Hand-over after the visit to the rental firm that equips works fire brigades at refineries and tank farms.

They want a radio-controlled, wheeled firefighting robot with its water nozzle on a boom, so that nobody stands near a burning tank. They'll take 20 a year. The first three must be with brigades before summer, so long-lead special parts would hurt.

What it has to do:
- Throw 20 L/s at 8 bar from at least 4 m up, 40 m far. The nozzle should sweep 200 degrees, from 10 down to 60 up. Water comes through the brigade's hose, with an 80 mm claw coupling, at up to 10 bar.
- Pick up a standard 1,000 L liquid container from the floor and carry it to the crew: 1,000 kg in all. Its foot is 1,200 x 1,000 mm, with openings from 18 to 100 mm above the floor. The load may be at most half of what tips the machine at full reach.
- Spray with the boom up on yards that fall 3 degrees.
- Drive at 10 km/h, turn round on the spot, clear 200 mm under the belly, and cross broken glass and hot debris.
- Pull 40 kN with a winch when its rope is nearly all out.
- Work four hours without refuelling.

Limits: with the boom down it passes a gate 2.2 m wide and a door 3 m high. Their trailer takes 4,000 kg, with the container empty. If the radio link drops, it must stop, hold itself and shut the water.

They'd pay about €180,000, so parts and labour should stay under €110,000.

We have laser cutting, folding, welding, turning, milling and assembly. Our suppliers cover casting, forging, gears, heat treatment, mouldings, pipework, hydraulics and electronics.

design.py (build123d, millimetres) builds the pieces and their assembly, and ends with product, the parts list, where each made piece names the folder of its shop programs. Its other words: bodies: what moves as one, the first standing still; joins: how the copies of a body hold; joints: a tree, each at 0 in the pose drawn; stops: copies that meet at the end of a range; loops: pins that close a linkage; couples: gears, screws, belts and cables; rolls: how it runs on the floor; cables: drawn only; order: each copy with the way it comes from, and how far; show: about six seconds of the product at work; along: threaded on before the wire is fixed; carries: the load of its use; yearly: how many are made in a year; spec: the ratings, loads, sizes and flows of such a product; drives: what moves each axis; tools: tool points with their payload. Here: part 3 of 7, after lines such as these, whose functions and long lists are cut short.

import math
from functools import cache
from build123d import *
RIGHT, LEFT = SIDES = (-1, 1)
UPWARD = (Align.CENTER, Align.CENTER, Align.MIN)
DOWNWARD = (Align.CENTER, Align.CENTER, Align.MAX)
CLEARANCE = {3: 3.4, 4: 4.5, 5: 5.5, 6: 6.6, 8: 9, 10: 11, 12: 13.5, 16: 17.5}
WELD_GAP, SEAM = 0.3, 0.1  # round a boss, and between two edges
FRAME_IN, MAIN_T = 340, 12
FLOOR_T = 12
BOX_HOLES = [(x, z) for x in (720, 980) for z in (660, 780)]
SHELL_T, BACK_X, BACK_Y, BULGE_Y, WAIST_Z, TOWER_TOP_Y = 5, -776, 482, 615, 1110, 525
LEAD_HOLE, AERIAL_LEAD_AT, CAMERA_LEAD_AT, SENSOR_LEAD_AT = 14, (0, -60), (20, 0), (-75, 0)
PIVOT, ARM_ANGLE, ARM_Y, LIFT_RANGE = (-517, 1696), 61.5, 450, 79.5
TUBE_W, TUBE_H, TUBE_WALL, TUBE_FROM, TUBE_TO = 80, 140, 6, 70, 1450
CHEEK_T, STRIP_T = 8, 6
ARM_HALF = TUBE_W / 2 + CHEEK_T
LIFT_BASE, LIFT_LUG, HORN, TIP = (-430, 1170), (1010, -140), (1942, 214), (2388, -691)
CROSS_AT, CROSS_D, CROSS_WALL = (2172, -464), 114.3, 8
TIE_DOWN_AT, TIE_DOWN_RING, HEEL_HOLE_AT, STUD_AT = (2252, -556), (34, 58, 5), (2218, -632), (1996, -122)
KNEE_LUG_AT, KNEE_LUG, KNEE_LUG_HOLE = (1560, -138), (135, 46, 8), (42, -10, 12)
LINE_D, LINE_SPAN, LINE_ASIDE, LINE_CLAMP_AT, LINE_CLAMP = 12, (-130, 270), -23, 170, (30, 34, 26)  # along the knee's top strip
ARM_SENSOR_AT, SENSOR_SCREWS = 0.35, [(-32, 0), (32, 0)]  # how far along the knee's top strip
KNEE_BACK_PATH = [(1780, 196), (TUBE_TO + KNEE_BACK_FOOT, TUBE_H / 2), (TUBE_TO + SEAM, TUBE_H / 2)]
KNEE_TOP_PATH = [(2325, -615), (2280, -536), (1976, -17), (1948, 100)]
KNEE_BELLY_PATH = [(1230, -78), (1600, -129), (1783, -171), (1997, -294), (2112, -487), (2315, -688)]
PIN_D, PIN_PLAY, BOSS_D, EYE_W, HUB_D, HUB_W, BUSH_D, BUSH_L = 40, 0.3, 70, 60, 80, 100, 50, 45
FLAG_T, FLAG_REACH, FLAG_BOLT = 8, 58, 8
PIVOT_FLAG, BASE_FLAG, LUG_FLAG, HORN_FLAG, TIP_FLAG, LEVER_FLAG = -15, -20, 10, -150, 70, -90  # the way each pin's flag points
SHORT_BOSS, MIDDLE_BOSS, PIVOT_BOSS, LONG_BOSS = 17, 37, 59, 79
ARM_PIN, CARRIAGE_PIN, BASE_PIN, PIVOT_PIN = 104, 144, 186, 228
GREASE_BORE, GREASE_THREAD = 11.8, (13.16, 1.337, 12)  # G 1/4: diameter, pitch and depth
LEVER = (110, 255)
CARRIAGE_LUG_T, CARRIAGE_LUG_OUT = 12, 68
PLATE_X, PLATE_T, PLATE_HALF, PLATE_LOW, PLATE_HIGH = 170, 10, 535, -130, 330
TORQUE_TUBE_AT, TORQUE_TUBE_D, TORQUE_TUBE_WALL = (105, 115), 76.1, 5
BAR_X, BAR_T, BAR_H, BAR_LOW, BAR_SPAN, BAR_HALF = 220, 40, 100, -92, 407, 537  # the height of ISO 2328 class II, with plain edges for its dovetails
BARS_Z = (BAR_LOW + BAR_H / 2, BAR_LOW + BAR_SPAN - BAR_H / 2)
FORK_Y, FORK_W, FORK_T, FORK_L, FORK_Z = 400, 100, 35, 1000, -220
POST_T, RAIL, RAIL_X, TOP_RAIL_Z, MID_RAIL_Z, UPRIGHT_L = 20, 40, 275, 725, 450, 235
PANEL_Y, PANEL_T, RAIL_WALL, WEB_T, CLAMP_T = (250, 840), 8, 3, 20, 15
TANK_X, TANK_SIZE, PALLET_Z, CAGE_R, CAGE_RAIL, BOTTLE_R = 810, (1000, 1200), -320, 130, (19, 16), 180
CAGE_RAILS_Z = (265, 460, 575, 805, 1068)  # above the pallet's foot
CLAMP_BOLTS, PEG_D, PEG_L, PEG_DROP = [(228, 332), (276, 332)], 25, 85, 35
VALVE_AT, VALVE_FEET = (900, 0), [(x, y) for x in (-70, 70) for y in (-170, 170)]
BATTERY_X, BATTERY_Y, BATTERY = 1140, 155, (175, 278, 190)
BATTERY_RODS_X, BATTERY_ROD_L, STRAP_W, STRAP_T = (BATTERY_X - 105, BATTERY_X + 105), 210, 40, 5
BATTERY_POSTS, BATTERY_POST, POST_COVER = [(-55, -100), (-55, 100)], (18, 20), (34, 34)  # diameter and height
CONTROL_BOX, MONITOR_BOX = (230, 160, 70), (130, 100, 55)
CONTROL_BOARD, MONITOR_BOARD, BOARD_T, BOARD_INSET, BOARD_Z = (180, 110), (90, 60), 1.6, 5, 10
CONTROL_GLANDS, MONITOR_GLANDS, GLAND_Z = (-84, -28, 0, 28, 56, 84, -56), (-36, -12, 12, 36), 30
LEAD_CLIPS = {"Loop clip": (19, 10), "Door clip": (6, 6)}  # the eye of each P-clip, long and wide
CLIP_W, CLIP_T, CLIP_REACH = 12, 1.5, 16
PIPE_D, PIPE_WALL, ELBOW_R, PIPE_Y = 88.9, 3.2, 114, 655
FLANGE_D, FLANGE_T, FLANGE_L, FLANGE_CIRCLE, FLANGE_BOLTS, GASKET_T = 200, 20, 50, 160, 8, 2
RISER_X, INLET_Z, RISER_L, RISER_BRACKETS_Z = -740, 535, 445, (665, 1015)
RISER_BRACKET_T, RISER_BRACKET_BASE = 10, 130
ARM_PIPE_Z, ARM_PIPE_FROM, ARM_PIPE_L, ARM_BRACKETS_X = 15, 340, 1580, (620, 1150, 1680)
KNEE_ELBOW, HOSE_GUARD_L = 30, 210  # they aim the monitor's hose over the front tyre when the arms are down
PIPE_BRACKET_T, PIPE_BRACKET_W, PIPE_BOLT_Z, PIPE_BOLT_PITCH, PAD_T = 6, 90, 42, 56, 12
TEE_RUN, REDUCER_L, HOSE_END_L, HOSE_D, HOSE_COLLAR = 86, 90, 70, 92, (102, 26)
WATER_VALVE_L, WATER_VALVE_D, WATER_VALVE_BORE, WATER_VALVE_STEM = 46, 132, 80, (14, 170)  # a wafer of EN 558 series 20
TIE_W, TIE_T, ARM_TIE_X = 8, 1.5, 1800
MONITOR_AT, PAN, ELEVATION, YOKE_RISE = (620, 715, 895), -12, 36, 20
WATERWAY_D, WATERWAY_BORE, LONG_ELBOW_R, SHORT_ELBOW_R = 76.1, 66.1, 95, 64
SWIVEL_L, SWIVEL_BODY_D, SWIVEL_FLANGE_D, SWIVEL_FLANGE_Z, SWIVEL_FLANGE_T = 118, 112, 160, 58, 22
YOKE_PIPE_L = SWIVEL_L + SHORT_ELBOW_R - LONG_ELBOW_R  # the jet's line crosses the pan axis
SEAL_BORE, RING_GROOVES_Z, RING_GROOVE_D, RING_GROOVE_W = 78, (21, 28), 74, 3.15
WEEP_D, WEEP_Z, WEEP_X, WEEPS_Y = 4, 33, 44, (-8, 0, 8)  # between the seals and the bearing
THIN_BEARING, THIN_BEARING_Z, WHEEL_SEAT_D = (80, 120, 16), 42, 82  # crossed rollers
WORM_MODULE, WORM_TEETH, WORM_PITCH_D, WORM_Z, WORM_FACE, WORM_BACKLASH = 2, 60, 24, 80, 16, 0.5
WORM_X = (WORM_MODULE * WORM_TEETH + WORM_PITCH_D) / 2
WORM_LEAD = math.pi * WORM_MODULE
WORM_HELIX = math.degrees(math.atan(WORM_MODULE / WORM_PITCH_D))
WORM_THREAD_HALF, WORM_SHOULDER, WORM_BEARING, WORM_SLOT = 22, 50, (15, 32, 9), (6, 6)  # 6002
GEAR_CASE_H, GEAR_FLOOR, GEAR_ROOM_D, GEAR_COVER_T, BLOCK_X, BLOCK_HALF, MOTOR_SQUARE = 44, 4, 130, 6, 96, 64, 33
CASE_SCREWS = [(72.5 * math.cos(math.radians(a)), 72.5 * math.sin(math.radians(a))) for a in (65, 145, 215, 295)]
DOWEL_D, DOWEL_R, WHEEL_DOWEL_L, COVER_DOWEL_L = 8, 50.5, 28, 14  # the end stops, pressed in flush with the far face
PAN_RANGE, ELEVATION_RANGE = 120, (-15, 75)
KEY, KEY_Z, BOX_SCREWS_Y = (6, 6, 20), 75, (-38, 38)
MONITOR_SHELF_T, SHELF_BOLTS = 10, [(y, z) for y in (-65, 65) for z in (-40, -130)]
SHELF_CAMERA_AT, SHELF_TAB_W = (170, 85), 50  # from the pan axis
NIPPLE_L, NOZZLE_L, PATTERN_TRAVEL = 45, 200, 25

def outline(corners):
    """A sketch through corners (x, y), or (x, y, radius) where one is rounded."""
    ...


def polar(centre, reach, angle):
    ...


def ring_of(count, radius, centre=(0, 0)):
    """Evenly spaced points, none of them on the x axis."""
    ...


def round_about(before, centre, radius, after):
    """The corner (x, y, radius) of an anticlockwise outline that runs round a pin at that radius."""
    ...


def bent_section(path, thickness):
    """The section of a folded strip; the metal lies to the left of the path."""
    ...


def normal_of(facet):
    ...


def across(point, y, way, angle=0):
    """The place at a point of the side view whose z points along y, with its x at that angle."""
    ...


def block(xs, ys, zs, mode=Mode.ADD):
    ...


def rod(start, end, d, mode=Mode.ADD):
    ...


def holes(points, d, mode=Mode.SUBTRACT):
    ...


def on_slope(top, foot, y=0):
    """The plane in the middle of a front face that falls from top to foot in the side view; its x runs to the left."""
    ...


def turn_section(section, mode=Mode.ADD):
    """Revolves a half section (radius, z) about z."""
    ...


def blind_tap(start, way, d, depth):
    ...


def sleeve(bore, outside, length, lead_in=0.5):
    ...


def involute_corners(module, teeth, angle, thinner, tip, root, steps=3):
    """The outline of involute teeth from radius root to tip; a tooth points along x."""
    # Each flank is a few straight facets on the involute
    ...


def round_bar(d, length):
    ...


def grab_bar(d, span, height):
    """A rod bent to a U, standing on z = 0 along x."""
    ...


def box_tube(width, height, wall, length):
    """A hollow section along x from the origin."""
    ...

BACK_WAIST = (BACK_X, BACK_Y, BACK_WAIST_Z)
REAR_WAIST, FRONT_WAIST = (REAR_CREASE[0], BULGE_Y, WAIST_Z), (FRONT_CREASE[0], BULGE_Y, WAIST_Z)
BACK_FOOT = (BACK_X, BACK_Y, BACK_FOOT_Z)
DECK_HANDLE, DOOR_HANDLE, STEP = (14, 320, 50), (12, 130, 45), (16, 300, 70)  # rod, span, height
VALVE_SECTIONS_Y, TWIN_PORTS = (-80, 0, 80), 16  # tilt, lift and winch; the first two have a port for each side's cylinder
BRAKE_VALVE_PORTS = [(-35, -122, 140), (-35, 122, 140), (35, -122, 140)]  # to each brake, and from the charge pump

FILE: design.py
def make_valve_block():
    with BuildPart() as valve:
        block((-90, 90), (-190, 190), (0, 12))
        block((-60, 60), (-140, 140), (12, 120))
        for y in VALVE_SECTIONS_Y:
            rod((-115, y, 70), (115, y, 70), 44)  # proportional coils
            for x in (-30, 30):
                for twin in (SIDES if y < VALVE_SECTIONS_Y[2] else (0,)):
                    rod((x, y + twin * TWIN_PORTS, 120), (x, y + twin * TWIN_PORTS, 145), 28)
        rod((0, -160, 90), (0, 160, 90), 32)
        with Locations(*BRAKE_VALVE_PORTS):
            Cylinder(9, 20, align=DOWNWARD)
        with Locations(*VALVE_FEET):
            Cylinder(CLEARANCE[10] / 2, 12, align=UPWARD, mode=Mode.SUBTRACT)
    return valve.part


def make_battery():
    wide, long, high = BATTERY
    with BuildPart() as battery:
        Box(wide, long, high, align=UPWARD)
        fillet(battery.edges().filter_by(Axis.Z), 8)
        with Locations((0, 0, high)), Locations(*BATTERY_POSTS):
            Cylinder(BATTERY_POST[0] / 2, BATTERY_POST[1], align=UPWARD)
    return battery.part


def make_post_cover():
    """A terminal's clamp in its rubber boot, as one piece"""
    (post_d, post_h), (d, high) = BATTERY_POST, POST_COVER
    with BuildPart() as cover:
        turn_section([(post_d / 2, 0), (d / 2, 0), (d / 2, high - 8), (9, high), (6, high), (6, post_h), (post_d / 2, post_h)])
    return cover.part


def make_link_fuse():
    """Clamps on a post of the link between the batteries, under a cover of its own."""
    with BuildPart() as fuse:
        add(make_post_cover())
        block((POST_COVER[0] / 2 - 4, 62), (-14, 14), (2, 26))
    return fuse.part


BATTERY_RODS = [(x, side * BATTERY_Y) for side in SIDES for x in BATTERY_RODS_X]


def make_battery_tray():
    with BuildPart() as tray:
        with BuildSketch():
            RectangleRounded(BATTERY_RODS_X[1] - BATTERY_RODS_X[0] + 30, 2 * BATTERY_Y + BATTERY[1] + 40, 10)
            with Locations((0, -BATTERY_Y), (0, BATTERY_Y)):
                RectangleRounded(BATTERY[0] + 0.6, BATTERY[1] + 0.6, 6, mode=Mode.SUBTRACT)
            holes([(x - BATTERY_X, y) for x, y in BATTERY_RODS], 8)
        extrude(amount=FLOOR_T)
    return tray.part


def make_battery_strap():
    """Lies across the middle of one battery, 70 from its posts."""
    with BuildPart() as strap:
        with BuildSketch():
            RectangleRounded(BATTERY_RODS_X[1] - BATTERY_RODS_X[0] + 30, STRAP_W, 10)
            holes([(x - BATTERY_X, 0) for x in BATTERY_RODS_X], CLEARANCE[8])
        extrude(amount=STRAP_T)
    return strap.part


def make_battery_rod():
    with BuildPart() as stud:
        Cylinder(4, BATTERY_ROD_L, align=UPWARD)
    return stud.part


def box_corners(size, inset):
    return [(x * (size[0] / 2 - inset), y * (size[1] / 2 - inset)) for x in SIDES for y in SIDES]


def board_posts(size):
    return box_corners(size, BOARD_INSET) + [(0, side * (size[1] / 2 - BOARD_INSET)) for side in SIDES if size[0] > 150]


def make_enclosure(size, board, glands, feet):
    """A sealed die-cast box; its gland holes lie in the wall at -y."""
    long, wide, high = size
    with BuildPart() as box:
        with BuildSketch():
            RectangleRounded(2 * max(x for x, _ in feet) + 20, wide, 8)
            holes(feet, CLEARANCE[8 if long > 200 else 5])
        extrude(amount=4)
        with BuildSketch():
            RectangleRounded(long, wide, 8)
        extrude(amount=high - 4)
        with BuildSketch(Plane.XY.offset(4)):
            Rectangle(long - 10, wide - 10)
            holes(box_corners(size, 7), 13)
        extrude(amount=high, mode=Mode.SUBTRACT)
        with Locations(*board_posts(board)):
            Cylinder(3.5, BOARD_Z, align=UPWARD)
        with Locations((0, 0, BOARD_Z)), Locations(*board_posts(board)):
            Cylinder(1.5, 7, align=DOWNWARD, mode=Mode.SUBTRACT)
        with Locations((0, 0, high - 4)), Locations(*box_corners(size, 7)):
            Cylinder(2, 12, align=DOWNWARD, mode=Mode.SUBTRACT)
        for x in glands:
            rod((x, -wide / 2, GLAND_Z), (x, 5 - wide / 2, GLAND_Z), 16, Mode.SUBTRACT)
    return box.part


def make_enclosure_lid(size):
    with BuildPart() as lid:
        with BuildSketch():
            RectangleRounded(*size[:2], 8)
            holes(box_corners(size, 7), CLEARANCE[4])
        extrude(amount=4)
    return lid.part


BOX_AT = tuple(sum(hole[k] for hole in BOX_HOLES) / len(BOX_HOLES) for k in (0, 1))
BOX_FEET = [(x - BOX_AT[0], z - BOX_AT[1]) for x, z in BOX_HOLES]
MONITOR_BOX_FEET = [(x * (MONITOR_BOX[0] / 2 + 9), y * 30) for x in SIDES for y in SIDES]


def make_board(size):
    with BuildPart() as board:
        with BuildSketch():
            Rectangle(*size)
            holes(board_posts(size), 3.2)
        extrude(amount=BOARD_T)
    return board.part


def make_control_board():
    return make_board(CONTROL_BOARD)


def make_monitor_board():
    return make_board(MONITOR_BOARD)


def make_gland():
    with BuildPart() as gland:
        with BuildSketch():
            RegularPolygon(9.5, 6, major_radius=False)
        extrude(amount=3.5)
        turn_section([(0, -8), (8, -8), (8, 0), (7.6, 0), (7.6, 5.5), (10.6, 5.5), (10.6, 20), (7.6, 25), (0, 25)])
        Cylinder(5, 60, mode=Mode.SUBTRACT)
    return gland.part


def clip_eye(name, along=0):
    """A point on the long axis of a P-clip's eye."""
    long, wide = LEAD_CLIPS[name]
    return CLIP_REACH + long / 2 - 3 + along, 0, wide / 2 + CLIP_T


def make_lead_clip(name):
    """A lined P-clip, screwed down at the origin; its leads run along y."""
    (long, wide), (x, _, z) = LEAD_CLIPS[name], clip_eye(name)
    with BuildPart() as clip:
        block((-6, x), (-CLIP_W / 2, CLIP_W / 2), (0, 2 * CLIP_T))
        for grow, mode in ((2 * CLIP_T, Mode.ADD), (0, Mode.SUBTRACT)):
            with BuildSketch(Plane.XZ):
                with Locations((x, z)):
                    RectangleRounded(long + grow, wide + grow, (wide + grow) / 2 - 0.5)
            extrude(amount=CLIP_W / 2, both=True, mode=mode)
        Cylinder(CLEARANCE[5] / 2, 2 * CLIP_T, align=UPWARD, mode=Mode.SUBTRACT)
    return clip.part


def make_tie(d, lead_d, leads=1):
    """A cable tie round a pipe on z, and round the leads that lie on the pipe toward x."""
    eye = (d / 2 + lead_d / 2 - 1, 0)
    with BuildPart() as tie:
        with BuildSketch():
            for grow, mode in ((2 * TIE_T, Mode.ADD), (0, Mode.SUBTRACT)):
                Circle((d + grow) / 2, mode=mode)
                with Locations(eye):
                    RectangleRounded(lead_d + 2 + grow, leads * lead_d + grow, (lead_d + grow) / 2 - 0.5, mode=mode)
            with Locations((0, d / 2 + 4)):  # its lock
                Rectangle(10, 7)
        extrude(amount=TIE_W / 2, both=True)
    return tie.part


def make_fuse_box():
    with BuildPart() as box:
        with BuildSketch():
            RectangleRounded(284, 144, 10)
            holes(BOX_FEET, CLEARANCE[8])
        extrude(amount=4)
        Box(220, 130, 65, align=UPWARD)
        for x in (-70, 0, 70):
            rod((x, -65, 30), (x, -80, 30), 20)
    return box.part


def make_inclinometer():
    with BuildPart() as sensor:
        with BuildSketch():
            SlotOverall(84, 30)
            holes(SENSOR_SCREWS, CLEARANCE[6])
        extrude(amount=4)
        Box(44, 30, 24, align=UPWARD)
        rod((0, 15, 13), (0, 36, 13), 12)
    return sensor.part


# Arms

def make_arm_tube():
    return box_tube(TUBE_W, TUBE_H, TUBE_WALL, TUBE_TO - TUBE_FROM)


def make_root_cheek():
    with BuildPart() as cheek:
        with BuildSketch(Plane.XZ):
            add(outline([(150, -56, 10), (150, 56, 10), (-56, 56, 55), (-56, -56, 55)]))
            holes([(0, 0)], HUB_D + WELD_GAP)
        extrude(amount=CHEEK_T / 2, both=True)
    return cheek.part


def make_knee_cheek():
    belly = [(1340, -138, 300), (1600, -138, 300), (1780, -180, 300), (1990, -300, 150), (2105, -493, 100), (2180, -577, 60), (2204, -648, 22)]
    top = [(2290, -536, 60), (1985, -15, 100), (1955, 110, 60)]
    with BuildPart() as cheek:
        with BuildSketch(Plane.XZ):
            add(outline([(808, 56, 10), (808, -52, 60), (940, -52, 25), round_about((940, -52), LIFT_LUG, 50, belly[0]), *belly,
                         round_about(belly[-1], TIP, 54, top[0]), *top,
                         round_about(top[-1], HORN, 52, (1420, 56)), (1420, 56, 200)]))
            holes([LIFT_LUG, HORN], BOSS_D + WELD_GAP)
            holes([TIP], HUB_D + WELD_GAP)
            holes([polar(LIFT_LUG, FLAG_REACH, LUG_FLAG), polar(HORN, FLAG_REACH, HORN_FLAG)], FLAG_BOLT)
            holes([TIE_DOWN_AT], TIE_DOWN_RING[0])
            holes([HEEL_HOLE_AT], 12)
        extrude(amount=CHEEK_T / 2, both=True)
    return cheek.part


def knee_strip(path):
    with BuildPart() as strip:
        extrude(Plane.XZ * bent_section(path, STRIP_T), TUBE_W / 2, both=True)
    return strip.part


def make_knee_back():
    return knee_strip(KNEE_BACK_PATH)


KNEE_RUN = Vector(KNEE_TOP_PATH[2]) - Vector(KNEE_TOP_PATH[1])
ARM_SENSOR = across(tuple(Vector(KNEE_TOP_PATH[1]) + KNEE_RUN * ARM_SENSOR_AT), 0, RIGHT, math.degrees(math.atan2(KNEE_RUN.Y, KNEE_RUN.X))) * Rot(90,
        0, 0)


LINE_SCREWS = [(LINE_CLAMP_AT, LINE_ASIDE + way * (LINE_CLAMP[1] / 2 - 7)) for way in SIDES]


def make_knee_top():
    with BuildPart() as strip:
        add(knee_strip(KNEE_TOP_PATH))
        with Locations(ARM_SENSOR), Locations(*SENSOR_SCREWS, *LINE_SCREWS):
            Cylinder(3, STRIP_T, align=DOWNWARD, mode=Mode.SUBTRACT)
        with Locations(ARM_SENSOR * Pos(SENSOR_LEAD_AT)):
            Cylinder(LEAD_HOLE / 2, STRIP_T, align=DOWNWARD, mode=Mode.SUBTRACT)
    return strip.part


def make_knee_belly():
    return knee_strip(KNEE_BELLY_PATH)


def make_line_clamp():
    """One half; the two stand 1 apart on the tube."""
    long, wide, high = LINE_CLAMP
    with BuildPart() as clamp:
        Box(long, wide, (high - 1) / 2, align=UPWARD)
        rod((-long, 0, high / 2), (long, 0, high / 2), LINE_D, Mode.SUBTRACT)
        with Locations(*[(0, y - LINE_ASIDE) for _, y in LINE_SCREWS]):
            Cylinder(CLEARANCE[6] / 2, high, align=UPWARD, mode=Mode.SUBTRACT)
    return clamp.part


def make_spare_line():
    with BuildPart() as line:
        rod((LINE_SPAN[0], 0, 0), (LINE_SPAN[1], 0, 0), LINE_D)
        with BuildSketch(*[Plane.YZ.offset(x) for x in LINE_SPAN]):
            RegularPolygon(9.5, 6, major_radius=False)
        extrude(amount=9, both=True)
    return line.part


def make_knee_lug():
    with BuildPart() as lug:
        with BuildSketch():
            RectangleRounded(*KNEE_LUG[:2], 5)
            holes([KNEE_LUG_HOLE[:2]], KNEE_LUG_HOLE[2])
        extrude(amount=KNEE_LUG[2] / 2, both=True)
    return lug.part


def make_tie_down_ring():
    return sleeve(*TIE_DOWN_RING, 0)


CROSS_L = 2 * (ARM_Y - ARM_HALF)


def make_cross_tube():
    return sleeve(CROSS_D - 2 * CROSS_WALL, CROSS_D, CROSS_L, 0)


def make_step():
    return grab_bar(*STEP)


TREAD_L, TREAD_H, TREAD_T, TREAD_TEETH = 240, 12, 4, 15


def make_step_tread():
    pitch = TREAD_L / TREAD_TEETH
    teeth = [(TREAD_L / 2 - pitch * (k + part), z) for k in range(TREAD_TEETH) for part, z in ((0, TREAD_H / 2), (0.5, TREAD_H))]
    with BuildPart() as tread:
        with BuildSketch(Plane.XZ):
            add(outline([(-TREAD_L / 2, TREAD_H / 2), (-TREAD_L / 2, 0), (TREAD_L / 2, 0), *teeth]))
        extrude(amount=TREAD_T / 2, both=True)
    return tread.part


ARM_STUD, ARM_HUB, BUSH = (16, 40, 25, 1), (BUSH_D, HUB_D, HUB_W, 1), (PIN_D + 0.2, BUSH_D + 0.09, BUSH_L, 1)  # bore, outside, length, lead-in


def make_arm_stud():
    return sleeve(*ARM_STUD)


def make_arm_hub():
    return sleeve(*ARM_HUB)


def make_bush():
    return sleeve(*BUSH)


def boss_size(length):
    return PIN_D + PIN_PLAY, BOSS_D, length, 1


def make_boss(length):
    return sleeve(*boss_size(length))


def make_short_boss():
    return make_boss(SHORT_BOSS)


def make_middle_boss():
    return make_boss(MIDDLE_BOSS)


def make_pivot_boss():
    return make_boss(PIVOT_BOSS)


def make_long_boss():
    return make_boss(LONG_BOSS)


def grease_way(length, far_nipple):
    """Where a pin's grease goes in, the way that it runs, and where it comes out: in the middle of the eye, or between the hub's bushes."""
    if far_nipple:
        return length, -1, ARM_Y - FRAME_IN + FLAG_T
    return 0, 1, (length + FLAG_T) / 2


def make_pin(length, far_nipple=False):
    """Its flag is welded on at z = 0; grease goes in at that end, or at the far one."""
    (end, way, outlet), (thread_d, _, thread_l), r = grease_way(length, far_nipple), GREASE_THREAD, GREASE_BORE / 2
    with BuildPart() as pin:
        Cylinder(PIN_D / 2, length, align=UPWARD)
        chamfer(pin.edges().filter_by(GeomType.CIRCLE), 1)
        turn_section([(0, end), (thread_d / 2, end), (thread_d / 2, end + way * thread_l), (r, end + way * thread_l), (r, outlet + way * 3),
                      (0, outlet + way * (3 + 0.6 * r))], Mode.SUBTRACT)
        rod((0, 0, outlet), (PIN_D, 0, outlet), 4, Mode.SUBTRACT)
    return pin.part


def make_arm_pin():
    return make_pin(ARM_PIN)


def make_carriage_pin():
    return make_pin(CARRIAGE_PIN)


def make_base_pin():
    return make_pin(BASE_PIN, True)


def make_pivot_pin():
    return make_pin(PIVOT_PIN, True)


def make_pin_flag():
    with BuildPart() as flag:
        with BuildSketch():
            Circle(30)
            holes([(FLAG_REACH, 0)], 30, Mode.ADD)
            lean = math.degrees(math.acos(15 / FLAG_REACH))
            add(outline([polar((0, 0), 30, -lean), polar((FLAG_REACH, 0), 15, -lean), polar((FLAG_REACH, 0), 15, lean), polar((0, 0), 30, lean)]))
            holes([(0, 0)], PIN_D + PIN_PLAY)
            holes([(FLAG_REACH, 0)], CLEARANCE[FLAG_BOLT])
        extrude(amount=FLAG_T)
    return flag.part

def make_grease_nipple(d=GREASE_THREAD[0], flats=14):
    with BuildPart() as nipple:
        with BuildSketch():
            RegularPolygon(flats / 2, 6, major_radius=False)
        extrude(amount=5)
        turn_section([(0, -6.5), (d / 2, -6.5), (d / 2, 0), (2.4, 0), (2.4, 8), (3.25, 10), (2, 12.5), (0, 12.5)])
    return nipple.part


CYLINDER_BASE, PISTON_L, LIFT_PORTS_X, TILT_PORTS_X, PORT_Z = 52, 50, (180, 240), (80, 125), 66


def cylinder_eye(x):
    rod((x, -EYE_W / 2, 0), (x, EYE_W / 2, 0), BOSS_D)
    rod((x, -EYE_W / 2, 0), (x, EYE_W / 2, 0), PIN_D + 0.2, Mode.SUBTRACT)


def make_cylinder_barrel(bore, rod_d, stroke, length, ports):
    """Along x from its base pin; a steel line runs from the load-holding valve to the rod end."""
    outside, gland = bore + 12, CYLINDER_BASE + PISTON_L + stroke
    with BuildPart() as barrel:
        rod((BOSS_D / 2 + 2, 0, 0), (length, 0, 0), outside)
        chamfer(barrel.edges().filter_by(GeomType.CIRCLE), 4)
        block((0, CYLINDER_BASE - 5), (2 - EYE_W / 2, EYE_W / 2 - 2), (-24, 24))
        block((ports[0] - 20, ports[1] + 20), (-18, 18), (outside / 2 - 6, PORT_Z))
        rod((ports[1], 0, outside / 2 + 12), (gland + 6, 0, outside / 2 + 12), 12)
        rod((gland, 0, outside / 2 - 4), (gland, 0, outside / 2 + 20), 18)
        rod((CYLINDER_BASE, 0, 0), (gland, 0, 0), bore, Mode.SUBTRACT)
        rod((gland, 0, 0), (length, 0, 0), rod_d + 0.1, Mode.SUBTRACT)
        cylinder_eye(0)
    return barrel.part


def make_cylinder_rod(bore, rod_d, closed):
    """Along x, with its eye at the origin."""
    with BuildPart() as ram:
        rod((CYLINDER_BASE - closed, 0, 0), (CYLINDER_BASE + PISTON_L - closed, 0, 0), bore - 0.1)
        rod((CYLINDER_BASE - closed, 0, 0), (-22, 0, 0), rod_d)
        cylinder_eye(0)
    return ram.part


# Carriage

def make_carriage_lug():
    low, high = (PLATE_X, PLATE_LOW + 30), (PLATE_X, PLATE_HIGH - 15)
    with BuildPart() as lug:
        with BuildSketch(Plane.XZ):
            add(outline([low, high, round_about(high, LEVER, 52, (35, 110)), (35, 110, 80), round_about((35, 110), (0, 0), 56, low)]))
            holes([(0, 0), LEVER], BOSS_D + WELD_GAP)
            holes([polar((0, 0), FLAG_REACH, TIP_FLAG), polar(LEVER, FLAG_REACH, LEVER_FLAG)], FLAG_BOLT)
        extrude(amount=CARRIAGE_LUG_T / 2, both=True)
    return lug.part


CARRIAGE_SENSOR_AT = (200, -20)  # y and z
PLATE_LIP = (PLATE_X + 50, PLATE_LOW - 62)


def make_carriage_plate():
    with BuildPart() as plate:
        extrude(Plane.XZ * bent_section([(PLATE_X, PLATE_HIGH), (PLATE_X, PLATE_LOW), PLATE_LIP], PLATE_T), PLATE_HALF, both=True)
        with BuildSketch(Plane.YZ.offset(PLATE_X)):
            holes([(CARRIAGE_SENSOR_AT[0] + y, CARRIAGE_SENSOR_AT[1]) for y, _ in SENSOR_SCREWS], 6, Mode.ADD)
        extrude(amount=PLATE_T, mode=Mode.SUBTRACT)
        with BuildSketch(on_slope((PLATE_X, PLATE_LOW), PLATE_LIP)):  # drains
            holes([(side * y, 0) for side in SIDES for y in range(130, 331, 50)], 14, Mode.ADD)
        extrude(amount=PLATE_T, mode=Mode.SUBTRACT)
    return plate.part


TORQUE_TUBE_L = 2 * (ARM_Y - CARRIAGE_LUG_OUT)


def make_torque_tube():
    return sleeve(TORQUE_TUBE_D - 2 * TORQUE_TUBE_WALL, TORQUE_TUBE_D, TORQUE_TUBE_L, 0)


def make_bar_web():
    with BuildPart() as web:
        with BuildSketch(Plane.XZ):
            with Locations(((PLATE_X + PLATE_T + BAR_X) / 2, sum(BARS_Z) / 2)):
                Rectangle(BAR_X - PLATE_X - PLATE_T, BAR_SPAN - 70)
        extrude(amount=WEB_T / 2, both=True)
    return web.part


BAR_BOLTS_Z, BAR_THREAD = (-25, 25), (16, 30)


def make_fork_bar():
    with BuildPart() as bar:
        Box(BAR_T, 2 * BAR_HALF, BAR_H)
        for side in SIDES:
            for z in BAR_BOLTS_Z:
                blind_tap((0, side * BAR_HALF, z), (0, -side, 0), *BAR_THREAD)
    return bar.part


BAR_FACE, BAR_TOP = BAR_X + BAR_T, BAR_LOW + BAR_SPAN
HOOK_T = 26


def make_fork():
    back, front, tip = BAR_FACE, BAR_FACE + FORK_T, BAR_FACE + FORK_T + FORK_L
    hook = lambda z, way: [(back, z), (BAR_X - 0.5, z), (BAR_X - 0.5, z - way * 16), (BAR_X - 18, z - way * 16), (BAR_X - 18, z + way * HOOK_T, 8),
                           (back, z + way * HOOK_T)]
    with BuildPart() as fork:
        with BuildSketch(Plane.XZ):
            add(outline([(back, FORK_Z - FORK_T, 45), (tip - 450, FORK_Z - FORK_T), (tip, FORK_Z - 10), (tip, FORK_Z), (front, FORK_Z, 12),
                         (front, BAR_TOP + HOOK_T, 10), (back, BAR_TOP + HOOK_T)]))
            add(outline(hook(BAR_TOP, 1)))
            add(outline(hook(BAR_LOW - 1, -1)))
        extrude(amount=FORK_W / 2, both=True)
        rod((BAR_X + BAR_T / 2, 0, BAR_TOP), (BAR_X + BAR_T / 2, 0, BAR_TOP + HOOK_T), 12, Mode.SUBTRACT)
    return fork.part


POST_BOLTS = [(BAR_X + BAR_T / 2, bar + z) for bar in BARS_Z for z in BAR_BOLTS_Z]


def make_backrest_post():
    top = TOP_RAIL_Z - RAIL / 2
    with BuildPart() as post:
        with BuildSketch(Plane.XZ):
            add(outline([(BAR_X - 12, BAR_LOW - 20, 10), (RAIL_X + 25, BAR_LOW - 20, 10), (RAIL_X + 25, top), (RAIL_X - 25, top),
                         (BAR_X - 12, BAR_TOP + 30)]))
            holes(POST_BOLTS, CLEARANCE[16])
            holes(CLAMP_BOLTS, 16)
        extrude(amount=POST_T / 2, both=True)
    return post.part


POST_OUT = BAR_HALF + POST_T
TOP_RAIL_L, MID_RAIL_L, PANEL_RAIL_L = POST_OUT + PANEL_Y[1], 2 * BAR_HALF, PANEL_Y[1] - PANEL_Y[0]
PANEL_TOP_Z = TOP_RAIL_Z + RAIL + UPRIGHT_L
PANEL_FACE = RAIL_X + RAIL / 2 + PANEL_T
SHELF_TOP = MONITOR_AT[2] + SWIVEL_FLANGE_Z - SWIVEL_FLANGE_T
PANEL_BOLTS = [(MONITOR_AT[1] - 20 + y, SHELF_TOP + z) for y, z in SHELF_BOLTS]


def make_top_rail():
    return box_tube(RAIL, RAIL, RAIL_WALL, TOP_RAIL_L)


def make_middle_rail():
    return box_tube(RAIL, RAIL, RAIL_WALL, MID_RAIL_L)


def make_panel_rail():
    return box_tube(RAIL, RAIL, RAIL_WALL, PANEL_RAIL_L)


def make_upright():
    return box_tube(RAIL, RAIL, RAIL_WALL, UPRIGHT_L)


def make_panel():
    with BuildPart() as panel:
        with BuildSketch(Plane.YZ):
            with Locations((sum(PANEL_Y) / 2, (TOP_RAIL_Z + PANEL_TOP_Z) / 2)):
                Rectangle(PANEL_RAIL_L - 20, PANEL_TOP_Z - TOP_RAIL_Z + 20)
            holes(PANEL_BOLTS, CLEARANCE[12])
        extrude(amount=-PANEL_T)
    return panel.part


CLAMPED_RAIL_Z = PALLET_Z + CAGE_RAILS_Z[2] + CAGE_RAIL[1] / 2
CAGE_CORNER = (TANK_X - TANK_SIZE[0] / 2 + CAGE_R, TANK_SIZE[1] / 2 - CAGE_R)
PEG_Y = POST_OUT - PEG_D / 2
PEG_X = CAGE_CORNER[0] - math.sqrt((CAGE_R - CAGE_RAIL[0] - PEG_D / 2 - 0.5) ** 2 - (PEG_Y - CAGE_CORNER[1]) ** 2)


def make_tank_clamp():
    """Lies on a rail of the tank's cage and holds it down."""
    (rear, z), (front, _), tip = *CLAMP_BOLTS, round(PEG_X) + 20
    with BuildPart() as clamp:
        with BuildSketch(Plane.XZ):
            add(outline([(rear - 24, z - 24, 12), (front - 12, z - 24, 10), (front + 14, CLAMPED_RAIL_Z, 10), (tip, CLAMPED_RAIL_Z, 5),
                         (tip, CLAMPED_RAIL_Z + 55, 10), (front + 24, z + 24, 20), (rear - 24, z + 24, 12)]))
            holes(CLAMP_BOLTS, CLEARANCE[16])
        extrude(amount=CLAMP_T / 2, both=True)
    return clamp.part


def make_clamp_peg():
    """Hooks down between the rail and the bottle, so that the tank can't slide off the forks."""
    return round_bar(PEG_D, PEG_L)


# The 1,000 litre tank, from the foot of its pallet

PALLET_H = FORK_Z - PALLET_Z
BOTTLE_Z, BOTTLE_TOP = PALLET_H + 22, 1095
CAGE_BARS = [(x, side * (TANK_SIZE[1] / 2 - 10)) for side in SIDES for x in (-320, -155, 155, 320)] + [(side * (TANK_SIZE[0] / 2 - 10), y)
        for side in SIDES for y in (-450, -270, -90, 90, 270, 450)]


def tank_plan(inset, mode=Mode.ADD, radius=None):
    RectangleRounded(TANK_SIZE[0] - 2 * inset, TANK_SIZE[1] - 2 * inset, radius or CAGE_R - inset, mode=mode)


def make_tank_bottle():
    with BuildPart() as room:
        with BuildSketch(Plane.XY.offset(BOTTLE_Z + 3)):
            tank_plan(23, radius=BOTTLE_R - 3)
        extrude(amount=BOTTLE_TOP - BOTTLE_Z - 6)
        fillet(room.edges().group_by(Axis.Z)[-1], 77)
    with BuildPart() as bottle:
        with BuildSketch(Plane.XY.offset(BOTTLE_Z)):
            tank_plan(20, radius=BOTTLE_R)
        extrude(amount=BOTTLE_TOP - BOTTLE_Z)
        fillet(bottle.edges().group_by(Axis.Z)[-1], 80)
        rod((0, 0, BOTTLE_TOP - 2), (0, 0, BOTTLE_TOP + 25), 156)
        rod((0, 570, BOTTLE_Z + 50), (0, 598, BOTTLE_Z + 50), 75)  # DN50 outlet with its cap on
        add(room.part, mode=Mode.SUBTRACT)
        rod((0, 0, BOTTLE_TOP - 5), (0, 0, BOTTLE_TOP + 25), 150, Mode.SUBTRACT)
        rod((0, 570, BOTTLE_Z + 50), (0, 594, BOTTLE_Z + 50), 50, Mode.SUBTRACT)
    return bottle.part


def make_tank_cap():
    with BuildPart() as cap:
        turn_section([(78, BOTTLE_TOP + 5), (86, BOTTLE_TOP + 5), (86, BOTTLE_TOP + 35, 5), (0, BOTTLE_TOP + 35), (0, BOTTLE_TOP + 25),
                      (78, BOTTLE_TOP + 25)])
    return cap.part


def make_tank_cage():
    with BuildPart() as cage:
        with BuildSketch(*[Plane.XY.offset(z) for z in CAGE_RAILS_Z]):
            tank_plan(0)
            tank_plan(CAGE_RAIL[0], Mode.SUBTRACT)
        extrude(amount=CAGE_RAIL[1] / 2, both=True)
        with Locations((0, 0, BOTTLE_Z)), Locations(*CAGE_BARS):
            Cylinder(8, CAGE_RAILS_Z[-1] - BOTTLE_Z, align=UPWARD)
        for y in (-270, 270):  # ties over the bottle
            with BuildSketch(Plane.XZ.offset(-y)):
                add(bent_section([(-492, CAGE_RAILS_Z[-1]), (-440, BOTTLE_TOP + 1), (440, BOTTLE_TOP + 1), (492, CAGE_RAILS_Z[-1])], 10))
            extrude(amount=8, both=True)
    return cage.part


def make_tank_corner():
    with BuildPart() as corner:
        with BuildSketch(Plane.XY.offset(BOTTLE_Z)):
            tank_plan(4)
            tank_plan(20, Mode.SUBTRACT)
            with Locations((330, 460)):
                Rectangle(200, 200, align=(Align.MIN, Align.MIN), mode=Mode.INTERSECT)
        extrude(amount=CAGE_RAILS_Z[0] - 8 - BOTTLE_Z)
    return corner.part


def make_tank_pallet():
    with BuildPart() as pallet:
        with BuildSketch(Plane.XY.offset(PALLET_H)):
            tank_plan(0)
        extrude(amount=BOTTLE_Z - PALLET_H)
        with BuildSketch():  # the runner, with one bar across
            tank_plan(0)
            tank_plan(22, Mode.SUBTRACT)
            Rectangle(TANK_SIZE[0], 30)
        extrude(amount=18)
        with BuildSketch():  # feet
            with Locations(*[(x * 440, y * 545) for x in (-1, 0, 1) for y in (-1, 0, 1)]):
                RectangleRounded(170, 150, 20)
            tank_plan(0, Mode.INTERSECT)
        extrude(amount=PALLET_H)
        with BuildSketch(Plane.XY.offset(26)):  # flutes round the corner feet
            for x in SIDES:
                for y in SIDES:
                    centre = (x * (TANK_SIZE[0] / 2 - CAGE_R), y * (TANK_SIZE[1] / 2 - CAGE_R))
                    holes([polar(centre, CAGE_R + 2, math.degrees(math.atan2(y, x)) + 14 * k) for k in range(-2, 3)], 16, Mode.ADD)
        extrude(amount=PALLET_H - 34, mode=Mode.SUBTRACT)
    return pallet.part


# Water way

def make_riser_pipe():
    return sleeve(PIPE_D - 2 * PIPE_WALL, PIPE_D, RISER_L, 0)


def make_arm_pipe():
    return sleeve(PIPE_D - 2 * PIPE_WALL, PIPE_D, ARM_PIPE_L, 0)


def make_elbow(angle, radius=ELBOW_R, d=PIPE_D, bore=PIPE_D - 2 * PIPE_WALL):
    """Starts up z at the origin and turns toward x."""
    with BuildPart() as elbow:
        with BuildSketch():
            Circle(d / 2)
            Circle(bore / 2, mode=Mode.SUBTRACT)
        revolve(axis=Axis((radius, 0, 0), (0, 1, 0)), revolution_arc=angle)
    return elbow.part


def elbow_end(angle, radius=ELBOW_R):
    return Pos(radius, 0, 0) * Rot(0, angle, 0) * Pos(-radius, 0, 0)


def make_flange(neck=FLANGE_L, neck_d=PIPE_D, bore=PIPE_D - 2 * PIPE_WALL):
    """Its face lies on z = 0 and its neck points down; without a bore it is blind."""
    with BuildPart() as flange:
        with BuildSketch():
            Circle(FLANGE_D / 2)
            holes(ring_of(FLANGE_BOLTS, FLANGE_CIRCLE / 2), 18)
        extrude(amount=-FLANGE_T)
        if bore:
            turn_section([(0, -FLANGE_T), (55, -FLANGE_T), (neck_d / 2, -FLANGE_T - 18), (neck_d / 2, -neck), (0, -neck)])
            Cylinder(bore / 2, neck, align=DOWNWARD, mode=Mode.SUBTRACT)
    return flange.part


def make_hose_end():
    with BuildPart() as end:
        add(make_flange(HOSE_END_L, HOSE_D + 4))
        add(Pos(0, 0, -HOSE_END_L) * sleeve(HOSE_D, *HOSE_COLLAR, 1))
    return end.part


def make_hose_guard():
    """Keeps the first stretch of the hose straight and off the tyre; the hose bends over its bell mouth."""
    (collar, grip), tube, mouth = HOSE_COLLAR, HOSE_D / 2 + 2, -HOSE_END_L - HOSE_GUARD_L
    inside = [(collar / 2, grip - 2 - HOSE_END_L), (collar / 2, -HOSE_END_L - 1), (tube, -HOSE_END_L - 10), (tube, mouth + 30), (tube + 2, mouth + 12),
              (tube + 7, mouth)]
    with BuildPart() as guard:
        turn_section(inside + [(r + 2.5, z) for r, z in inside[::-1]])
    return guard.part


def make_water_valve():
    """A wafer along z, whose rubber liner seals on both flanges. Its actuator stands toward x, and a spring in it shuts the disc."""
    stem_d, reach = WATER_VALVE_STEM
    with BuildPart() as valve:
        Cylinder(WATER_VALVE_D / 2, WATER_VALVE_L)
        rod((0, 0, 0), (reach - 40, 0, 0), 36)
        rod((reach - 48, 0, 0), (reach - 40, 0, 0), 65)
        with BuildSketch(Plane.YZ.offset(reach - 40)):
            RectangleRounded(90, 76, 16)
        extrude(amount=130)
        rod((reach + 65, 0, 0), (reach + 65, 0, -55), 20)
        Cylinder(WATER_VALVE_BORE / 2, WATER_VALVE_L, mode=Mode.SUBTRACT)
        rod((-56, 0, 0), (reach, 0, 0), stem_d + 0.1, Mode.SUBTRACT)
    return valve.part


def make_valve_disc():
    """Drawn open. Its rim is a band of a sphere, as large as the liner's bore."""
    stem_d, reach = WATER_VALVE_STEM
    with BuildPart() as disc:
        Sphere(WATER_VALVE_BORE / 2 - 0.02)
        Box(WATER_VALVE_BORE, stem_d + 2, WATER_VALVE_BORE, mode=Mode.INTERSECT)
        rod((-55.9, 0, 0), (reach - 0.1, 0, 0), stem_d)
    return disc.part


def make_flange_gasket():
    with BuildPart() as gasket:
        with BuildSketch():
            Circle(FLANGE_D / 2)
            holes([(0, 0)], PIPE_D)
            holes(ring_of(FLANGE_BOLTS, FLANGE_CIRCLE / 2), 18)
        extrude(amount=GASKET_T)
    return gasket.part


def make_coupling(tail):
    """One half of an 80 mm claw coupling, its face on z = 0."""
    with BuildPart() as half:
        turn_section([(37, 0), (58, 0), (58, -18), (50, -24), (PIPE_D / 2, -26), (PIPE_D / 2, -tail), (37, -tail)])
        with PolarLocations(61, 2, start_angle=45):
            Box(14, 36, 20, align=DOWNWARD)
    return half.part


def make_tee():
    with BuildPart() as tee:
        for d, mode in ((PIPE_D, Mode.ADD), (PIPE_D - 2 * PIPE_WALL, Mode.SUBTRACT)):
            rod((0, 0, -TEE_RUN), (0, 0, TEE_RUN), d, mode)
            rod((0, 0, 0), (TEE_RUN, 0, 0), d - 0.5, mode)
    return tee.part


def make_reducer():
    with BuildPart() as reducer:
        turn_section([(PIPE_D / 2 - PIPE_WALL, 0), (PIPE_D / 2, 0), (PIPE_D / 2, 15), (WATERWAY_D / 2, REDUCER_L - 15), (WATERWAY_D / 2, REDUCER_L),
                      (WATERWAY_BORE / 2, REDUCER_L)])
    return reducer.part


CHAMFER_OUT = normal_of([BACK_FOOT, BACK_WAIST, REAR_WAIST])
ARM_BRACKET_REACH = PIPE_Y - ARM_Y - ARM_HALF - PAD_T
RISER_BRACKET_REACH = (Vector(RISER_X, PIPE_Y, 0) - Vector(BACK_FOOT)).dot(CHAMFER_OUT) - SHELL_T


def make_arm_bracket():
    """The pipe runs along z through the origin; the foot stands at the end of its reach along x."""
    reach = ARM_BRACKET_REACH
    with BuildPart() as bracket:
        extrude(Plane.XZ * bent_section([(18, 0), (reach, 0), (reach, PIPE_BOLT_Z + 20)], PIPE_BRACKET_T), PIPE_BRACKET_W / 2, both=True)
        Cylinder(PIPE_D / 2 + 0.2, 3 * PIPE_BRACKET_T, mode=Mode.SUBTRACT)
        rod((reach - 50, 0, 0), (reach - 50, 0, PIPE_BRACKET_T), 16, Mode.SUBTRACT)
        for way in SIDES:
            rod((reach - PIPE_BRACKET_T, way * PIPE_BOLT_PITCH / 2, PIPE_BOLT_Z), (reach, way * PIPE_BOLT_PITCH / 2, PIPE_BOLT_Z), CLEARANCE[10],
                Mode.SUBTRACT)
    return bracket.part


def make_riser_bracket():
    """A flat gusset, which takes the fire hose's drag in its own plane to a rib inside the tower."""
    with BuildPart() as bracket:
        with BuildSketch():
            add(outline([(15, -PIPE_D / 2 - 4), (RISER_BRACKET_REACH, -RISER_BRACKET_BASE / 2), (RISER_BRACKET_REACH, RISER_BRACKET_BASE / 2),
                         (15, PIPE_D / 2 + 4)]))
            holes([(0, 0)], PIPE_D + WELD_GAP)
        extrude(amount=RISER_BRACKET_T / 2, both=True)
    return bracket.part


def make_pipe_pad(thickness=PAD_T):
    with BuildPart() as pad:
        with BuildSketch():
            RectangleRounded(44, PIPE_BRACKET_W - 4, 5)
            holes([(0, way * PIPE_BOLT_PITCH / 2) for way in SIDES], 10)
        extrude(amount=-thickness)
    return pad.part


def make_thick_pad():
    return make_pipe_pad(PAD_T + CHEEK_T)


# Monitor

def make_yoke_pipe():
    return sleeve(WATERWAY_BORE, WATERWAY_D, YOKE_PIPE_L, 0)


def make_monitor_shelf():
    """Its top lies on z = 0, with the pan axis at the origin."""
    back, (x, y), half = PANEL_FACE - MONITOR_AT[0], SHELF_CAMERA_AT, SHELF_TAB_W / 2
    with BuildPart() as shelf:
        extrude(Plane.XZ.offset(20) * bent_section([(70, 0), (back, 0), (back, -170)], MONITOR_SHELF_T), 105, both=True)
        with BuildSketch():  # the camera's tab
            add(outline([(0, y - half), (x + half, y - half, half - 1), (x + half, y + half, half - 1), (0, y + half), (-2 * half, y)]))
        extrude(amount=-MONITOR_SHELF_T)
        with BuildSketch():
            with Locations((60, 0)):
                SlotCenterToCenter(120, SWIVEL_BODY_D + 1)
            holes(CASE_SCREWS, CLEARANCE[8], Mode.ADD)
            holes([SHELF_CAMERA_AT], CLEARANCE[10], Mode.ADD)
        extrude(amount=-MONITOR_SHELF_T, mode=Mode.SUBTRACT)
        for y, z in SHELF_BOLTS:
            rod((back, y - 20, z), (back + MONITOR_SHELF_T, y - 20, z), CLEARANCE[12], Mode.SUBTRACT)
    return shelf.part


SWIVEL_HOUSING_SECTION = [(WATERWAY_BORE / 2, 0), (WATERWAY_D / 2, 0), (WATERWAY_D / 2, 8), (SWIVEL_BODY_D / 2, 20),
                          (SWIVEL_BODY_D / 2, SWIVEL_FLANGE_Z - SWIVEL_FLANGE_T), (SWIVEL_FLANGE_D / 2, SWIVEL_FLANGE_Z - SWIVEL_FLANGE_T),
                          (SWIVEL_FLANGE_D / 2, SWIVEL_FLANGE_Z), (THIN_BEARING[1] / 2 + 0.5, SWIVEL_FLANGE_Z),
                          (THIN_BEARING[1] / 2, SWIVEL_FLANGE_Z - 0.5), (THIN_BEARING[1] / 2, THIN_BEARING_Z), (50, THIN_BEARING_Z),
                          (50, THIN_BEARING_Z - 4), (47, 32), (SEAL_BORE / 2 + 0.6, 32), (SEAL_BORE / 2, 30.5), (SEAL_BORE / 2, 15), (WATERWAY_BORE / 2, 15)]


def make_swivel_housing():
    """What passes the seals drips from the weep holes, into the open slot of the shelf or out of the elevation swivel's underside."""
    with BuildPart() as housing:
        turn_section(SWIVEL_HOUSING_SECTION)
        with BuildSketch(Plane.XY.offset(SWIVEL_FLANGE_Z)):
            holes(CASE_SCREWS, CLEARANCE[8], Mode.ADD)
        extrude(amount=-SWIVEL_FLANGE_T, mode=Mode.SUBTRACT)
        for y in WEEPS_Y:
            rod((WEEP_X, y, WEEP_Z), (SWIVEL_BODY_D / 2, y, WEEP_Z), WEEP_D, Mode.SUBTRACT)
    return housing.part


WHEEL_TOP, CIRCLIP_T, CIRCLIP_GROOVE_D = WORM_Z + WORM_FACE / 2, 2.5, 76.5
SPINDLE_SEAT, WORM_SEAT = THIN_BEARING[0] / 2 + 0.01, WORM_BEARING[0] / 2 + 0.005  # k6
SPINDLE_SECTION = [(WATERWAY_BORE / 2, 16), (SEAL_BORE / 2 - 0.6, 16), (SEAL_BORE / 2 - 0.1, 16.5), (SEAL_BORE / 2 - 0.1, 32.5),
                   (SPINDLE_SEAT - 0.5, 32.5), (SPINDLE_SEAT, 33), (SPINDLE_SEAT, SWIVEL_FLANGE_Z + 1),
                   (WHEEL_SEAT_D / 2 - 0.55, SWIVEL_FLANGE_Z + 1), (WHEEL_SEAT_D / 2 - 0.05, SWIVEL_FLANGE_Z + 1.5),
                   (WHEEL_SEAT_D / 2 - 0.05, WHEEL_TOP), (45, WHEEL_TOP), (45, SWIVEL_L - 8), (WATERWAY_D / 2, SWIVEL_L - 8),
                   (WATERWAY_D / 2, SWIVEL_L), (WATERWAY_BORE / 2, SWIVEL_L)]
SPINDLE_GROOVES = [*[(RING_GROOVE_D, z - RING_GROOVE_W / 2 - 1, RING_GROOVE_W) for z in RING_GROOVES_Z],
                   (CIRCLIP_GROOVE_D, THIN_BEARING_Z - CIRCLIP_T - 0.15, CIRCLIP_T + 0.15)]  # d, z, width
COVER_GROOVE = (86.2, SWIVEL_FLANGE_Z + GEAR_CASE_H + (GEAR_COVER_T - RING_GROOVE_W) / 2, RING_GROOVE_W)
KEY_FLOOR = WHEEL_SEAT_D / 2 - 3.5
KEY_PLANE = Plane(origin=(KEY_FLOOR, 0, KEY_Z), x_dir=(0, 0, 1), z_dir=(1, 0, 0))


def make_swivel_spindle():
    with BuildPart() as spindle:
        turn_section(SPINDLE_SECTION)
        for d, z, width in (*SPINDLE_GROOVES, COVER_GROOVE):
            turn_section([(d / 2, z), (46, z), (46, z + width), (d / 2, z + width)], Mode.SUBTRACT)
        with BuildSketch(KEY_PLANE):
            SlotOverall(KEY[2], KEY[0])
        extrude(amount=KEY[1], mode=Mode.SUBTRACT)
    return spindle.part


def make_key():
    with BuildPart() as key:
        with BuildSketch():
            SlotOverall(KEY[2], KEY[0])
        extrude(amount=KEY[1])
    return key.part


def make_o_ring(groove_d=RING_GROOVE_D):
    with BuildPart() as ring:
        Torus(groove_d / 2 + 1.25, 1.25)
    return ring.part


def make_circlip():
    with BuildPart() as clip:
        add(sleeve(CIRCLIP_GROOVE_D, 88, CIRCLIP_T, 0))
        block((30, 50), (-3, 3), (0, CIRCLIP_T), Mode.SUBTRACT)
    return clip.part


def make_bearing_ring(size, outer):
    """The outer ring takes in the balls and the seals, which lie a little below its faces."""
    bore, outside, width = size
    inner, shoulder = (bore + 0.32 * (outside - bore)) / 2, (outside - 0.32 * (outside - bore)) / 2
    with BuildPart() as ring:
        if outer:
            half = [(inner + 0.05, 0.5), (shoulder, 0.5), (shoulder, 0), (outside / 2 - 0.3, 0), (outside / 2, 0.3)]
            turn_section(half + [(r, width - z) for r, z in half[::-1]])
        else:
            add(sleeve(bore, 2 * inner, width, 0))
    return ring.part


WHEEL_TIP = WORM_MODULE * (WORM_TEETH / math.cos(math.radians(WORM_HELIX)) / 2 + 1)
WHEEL_SECTION = [(WHEEL_SEAT_D / 2 + 0.5, SWIVEL_FLANGE_Z), (45.5, SWIVEL_FLANGE_Z), (45.5, WHEEL_TOP - WORM_FACE),
                 (WHEEL_TIP, WHEEL_TOP - WORM_FACE), (WHEEL_TIP, WHEEL_TOP), (WHEEL_SEAT_D / 2 + 0.5, WHEEL_TOP),
                 (WHEEL_SEAT_D / 2, WHEEL_TOP - 0.5), (WHEEL_SEAT_D / 2, SWIVEL_FLANGE_Z + 0.5)]
KEYWAY_TO = KEY_FLOOR + KEY[1] + 0.3


# Each axis turns until one of two dowels in its wheel meets the dowel in the cover. The wheel has holes for both axes' stops.
COVER_DOWEL_AT, DOWEL_TOUCH = polar((0, 0), DOWEL_R, 180), 2 * math.degrees(math.asin(DOWEL_D / 2 / DOWEL_R))
WHEEL_DOWELS = [[polar((0, 0), DOWEL_R, 180 - end - way * DOWEL_TOUCH) for way, end in zip(SIDES, ends)]
                for ends in ((-PAN_RANGE, PAN_RANGE), [90 + end for end in ELEVATION_RANGE])]


def make_worm_wheel():  # helical teeth without a throat
    module = WORM_MODULE / math.cos(math.radians(WORM_HELIX))
    twist = math.degrees(WORM_FACE * math.tan(math.radians(WORM_HELIX)) / (module * WORM_TEETH / 2))
    teeth = involute_corners(module, WORM_TEETH, 20, WORM_BACKLASH, WHEEL_TIP, WHEEL_TIP - 2.25 * WORM_MODULE, 2)
    with BuildPart() as wheel:
        loft([Pos(0, 0, WORM_Z + way * WORM_FACE / 2) * Rot(0, 0, way * twist / 2) * outline(teeth) for way in SIDES], ruled=True)
        rod((0, 0, SWIVEL_FLANGE_Z), (0, 0, WHEEL_TOP), 2 * WHEEL_SECTION[1][0])
        turn_section([(0, SWIVEL_FLANGE_Z), (0, WHEEL_TOP), *WHEEL_SECTION[-3:], WHEEL_SECTION[0]], Mode.SUBTRACT)
        block((0, KEYWAY_TO), (-KEY[0] / 2, KEY[0] / 2), (SWIVEL_FLANGE_Z, WHEEL_TOP), Mode.SUBTRACT)
        with Locations((0, 0, WHEEL_TOP)), Locations(*WHEEL_DOWELS[0], *WHEEL_DOWELS[1]):
            Cylinder(DOWEL_D / 2, WORM_FACE, align=DOWNWARD, mode=Mode.SUBTRACT)
    return wheel.part


WORM_TIP, WORM_ROOT = WORM_PITCH_D / 2 + WORM_MODULE - 0.3, WORM_PITCH_D / 2 - 1.25 * WORM_MODULE
WORM_END = WORM_SHOULDER + WORM_BEARING[2]
WORM_GROOVE = WORM_LEAD / 2 - 2.5 * WORM_MODULE * math.tan(math.radians(20))  # its width at the root
WORM_HALF_SECTION = [(WORM_TIP, WORM_THREAD_HALF - 5), (WORM_ROOT - 0.5, WORM_THREAD_HALF), (WORM_ROOT - 0.5, WORM_SHOULDER),
                     (WORM_SEAT, WORM_SHOULDER), (WORM_SEAT, WORM_END - 0.5), (WORM_SEAT - 0.5, WORM_END), (0, WORM_END)]
WORM_SECTION = [(r, -z) for r, z in WORM_HALF_SECTION[::-1]] + WORM_HALF_SECTION


def make_worm():
    """Single start, right-handed, along z; its groove faces -x at z = 0, and the motor's tang goes into the slot at +z."""
    flare = (WORM_TIP + 0.3 - WORM_ROOT) * math.tan(math.radians(20))
    groove = [(WORM_ROOT, -WORM_GROOVE / 2), (WORM_TIP + 0.3, -WORM_GROOVE / 2 - flare), (WORM_TIP + 0.3, WORM_GROOVE / 2 + flare),
              (WORM_ROOT, WORM_GROOVE / 2)]
    one_turn = Solid.sweep((Plane.XZ * outline(groove)).face(), Wire([Edge.make_helix(WORM_LEAD, WORM_LEAD, WORM_ROOT)]), is_frenet=True)
    with BuildPart() as worm:
        turn_section(WORM_SECTION)
        for k in range(-5, 4):
            add(Pos(0, 0, (k + 0.5) * WORM_LEAD) * one_turn, mode=Mode.SUBTRACT)
        block((-WORM_SLOT[0] / 2, WORM_SLOT[0] / 2), (-10, 10), (WORM_END - WORM_SLOT[1], WORM_END), Mode.SUBTRACT)
    return worm.part


MOTOR_SCREWS = [(x * MOTOR_SQUARE / 2, y * MOTOR_SQUARE / 2) for x in SIDES for y in SIDES]
BRACKET_SCREWS = [(y, WORM_Z + z) for y in BOX_SCREWS_Y for z in (-14, 14)]
GEAR_FLOOR_BORE, GEAR_COVER_BORE, CASE_THREAD, COVER_THREAD = 108, 90.2, (8, 17), (4, 12)
CASE_SIDE_THREADS = [*[((WORM_X + x, side * BLOCK_HALF, WORM_Z + z), (0, -side, 0), 4, 9) for side in SIDES for x, z in MOTOR_SCREWS],
                     *[((BLOCK_X, y, z), (-1, 0, 0), 5, 9) for y, z in BRACKET_SCREWS]]


def gear_case_sketch():
    with BuildSketch(mode=Mode.PRIVATE) as shape:
        Circle(SWIVEL_FLANGE_D / 2)
        with Locations((BLOCK_X, 0)):
            Rectangle(BLOCK_X, 2 * BLOCK_HALF, align=(Align.MAX, Align.CENTER))
        fillet(shape.vertices().group_by(Axis.X)[-2], 8)
    return shape.sketch


def make_gear_case():
    with BuildPart() as case:
        extrude(Plane.XY.offset(SWIVEL_FLANGE_Z) * gear_case_sketch(), GEAR_CASE_H)
        rod((0, 0, SWIVEL_FLANGE_Z + GEAR_FLOOR), (0, 0, SWIVEL_FLANGE_Z + GEAR_CASE_H), GEAR_ROOM_D, Mode.SUBTRACT)
        rod((0, 0, SWIVEL_FLANGE_Z), (0, 0, WORM_Z), GEAR_FLOOR_BORE, Mode.SUBTRACT)
        rod((WORM_X, -BLOCK_HALF, WORM_Z), (WORM_X, BLOCK_HALF, WORM_Z), WORM_BEARING[1], Mode.SUBTRACT)
        for x, y in CASE_SCREWS:
            blind_tap((x, y, SWIVEL_FLANGE_Z), (0, 0, 1), *CASE_THREAD)
            blind_tap((x, y, SWIVEL_FLANGE_Z + GEAR_CASE_H), (0, 0, -1), *COVER_THREAD)
        for hole in CASE_SIDE_THREADS:
            blind_tap(*hole)
    return case.part


RING_LEAD_IN_L, RING_LEAD_IN_ANGLE = 1.6, 20  # ISO 3601-2; the mouth is wider than the ring
GEAR_COVER_LEAD_IN = [(GEAR_COVER_BORE / 2 + RING_LEAD_IN_L * math.tan(math.radians(RING_LEAD_IN_ANGLE)), GEAR_COVER_T),
                      (GEAR_COVER_BORE / 2, GEAR_COVER_T - RING_LEAD_IN_L)]


def gear_cover_plate(bore):
    with BuildPart(mode=Mode.PRIVATE) as plate:
        with BuildSketch():
            add(gear_case_sketch())
            holes([(0, 0)], bore)
            holes(CASE_SCREWS, CLEARANCE[4])
            holes([COVER_DOWEL_AT], DOWEL_D)
        extrude(amount=GEAR_COVER_T)
    return plate.part


def make_gear_cover():
    """It goes over the spindle's greased O-ring with its upper face first."""
    with BuildPart() as cover:
        add(gear_cover_plate(GEAR_COVER_BORE))
        turn_section([(0, GEAR_COVER_T), *GEAR_COVER_LEAD_IN, (0, GEAR_COVER_T - RING_LEAD_IN_L)], Mode.SUBTRACT)
    return cover.part


CAP_SPIGOT, CAP_T, CAP_CORNER, CAP_RECESS = BLOCK_HALF - WORM_END, 4, 5, (26, 3)
CAP_SPIGOT_D = WORM_BEARING[1] - 0.1


def make_worm_cap():
    with BuildPart() as cap:
        with BuildSketch():
            RectangleRounded(GEAR_CASE_H, GEAR_CASE_H, CAP_CORNER)
            holes(MOTOR_SCREWS, CLEARANCE[4])
        extrude(amount=CAP_T)
        Cylinder(CAP_SPIGOT_D / 2, CAP_SPIGOT, align=DOWNWARD)
        chamfer(cap.edges().sort_by(Axis.Z)[0], 0.5)
        rod((0, 0, -CAP_SPIGOT), (0, 0, CAP_RECESS[1] - CAP_SPIGOT), CAP_RECESS[0], Mode.SUBTRACT)
    return cap.part


def make_gear_motor():
    with BuildPart() as motor:
        add(make_worm_cap())
        turn_section([(0, CAP_T), (18, CAP_T), (18, 110), (16, 112), (16, 128), (0, 128)])
        rod((0, 0, -2), (0, 0, 30), 12.1, Mode.SUBTRACT)
    return motor.part


def make_gear_motor_shaft():
    with BuildPart() as shaft:
        rod((0, 0, 0.5 - CAP_SPIGOT), (0, 0, 29.9), 12)
        block((0.03 - WORM_SLOT[0] / 2, WORM_SLOT[0] / 2 - 0.03), (-5, 5), (0.5 - CAP_SPIGOT - WORM_SLOT[1], 0))
    return shaft.part


BOX_BRACKET_T, BOX_WALL_Z, BOX_X = 5, SWIVEL_L + SHORT_ELBOW_R + 68, 35


def make_box_bracket():
    """In the elevation swivel's frame: it passes under the nozzle and holds the monitor's control box beside it."""
    half = MONITOR_BOX[0] / 2 + 19
    with BuildPart() as bracket:
        extrude(Plane.XZ * bent_section([(BOX_X - 50, BOX_WALL_Z), (BLOCK_X + BOX_BRACKET_T, BOX_WALL_Z),
                                         (BLOCK_X + BOX_BRACKET_T, WORM_Z - 22)][::-1], BOX_BRACKET_T), half, both=True)
        for side in SIDES:
            block((BLOCK_X - 1, BLOCK_X + BOX_BRACKET_T + 1), (side * 50, side * half), (0, BOX_WALL_Z - 30), Mode.SUBTRACT)
        for y, z in BRACKET_SCREWS:
            rod((BLOCK_X, y, z), (BLOCK_X + BOX_BRACKET_T, y, z), CLEARANCE[5], Mode.SUBTRACT)
        for y, x in MONITOR_BOX_FEET:
            rod((BOX_X + x, y, BOX_WALL_Z - BOX_BRACKET_T), (BOX_X + x, y, BOX_WALL_Z), 5, Mode.SUBTRACT)
    return bracket.part


NOZZLE_THREAD_D = 75.2  # G 2 1/2


def make_nozzle_nipple():
    with BuildPart() as nipple:
        turn_section([(WATERWAY_BORE / 2, 0), (WATERWAY_D / 2, 0), (WATERWAY_D / 2, 16), (43, 16), (43, NIPPLE_L - 23),
                      (NOZZLE_THREAD_D / 2, NIPPLE_L - 23), (NOZZLE_THREAD_D / 2, NIPPLE_L), (WATERWAY_BORE / 2, NIPPLE_L)])
    return nipple.part
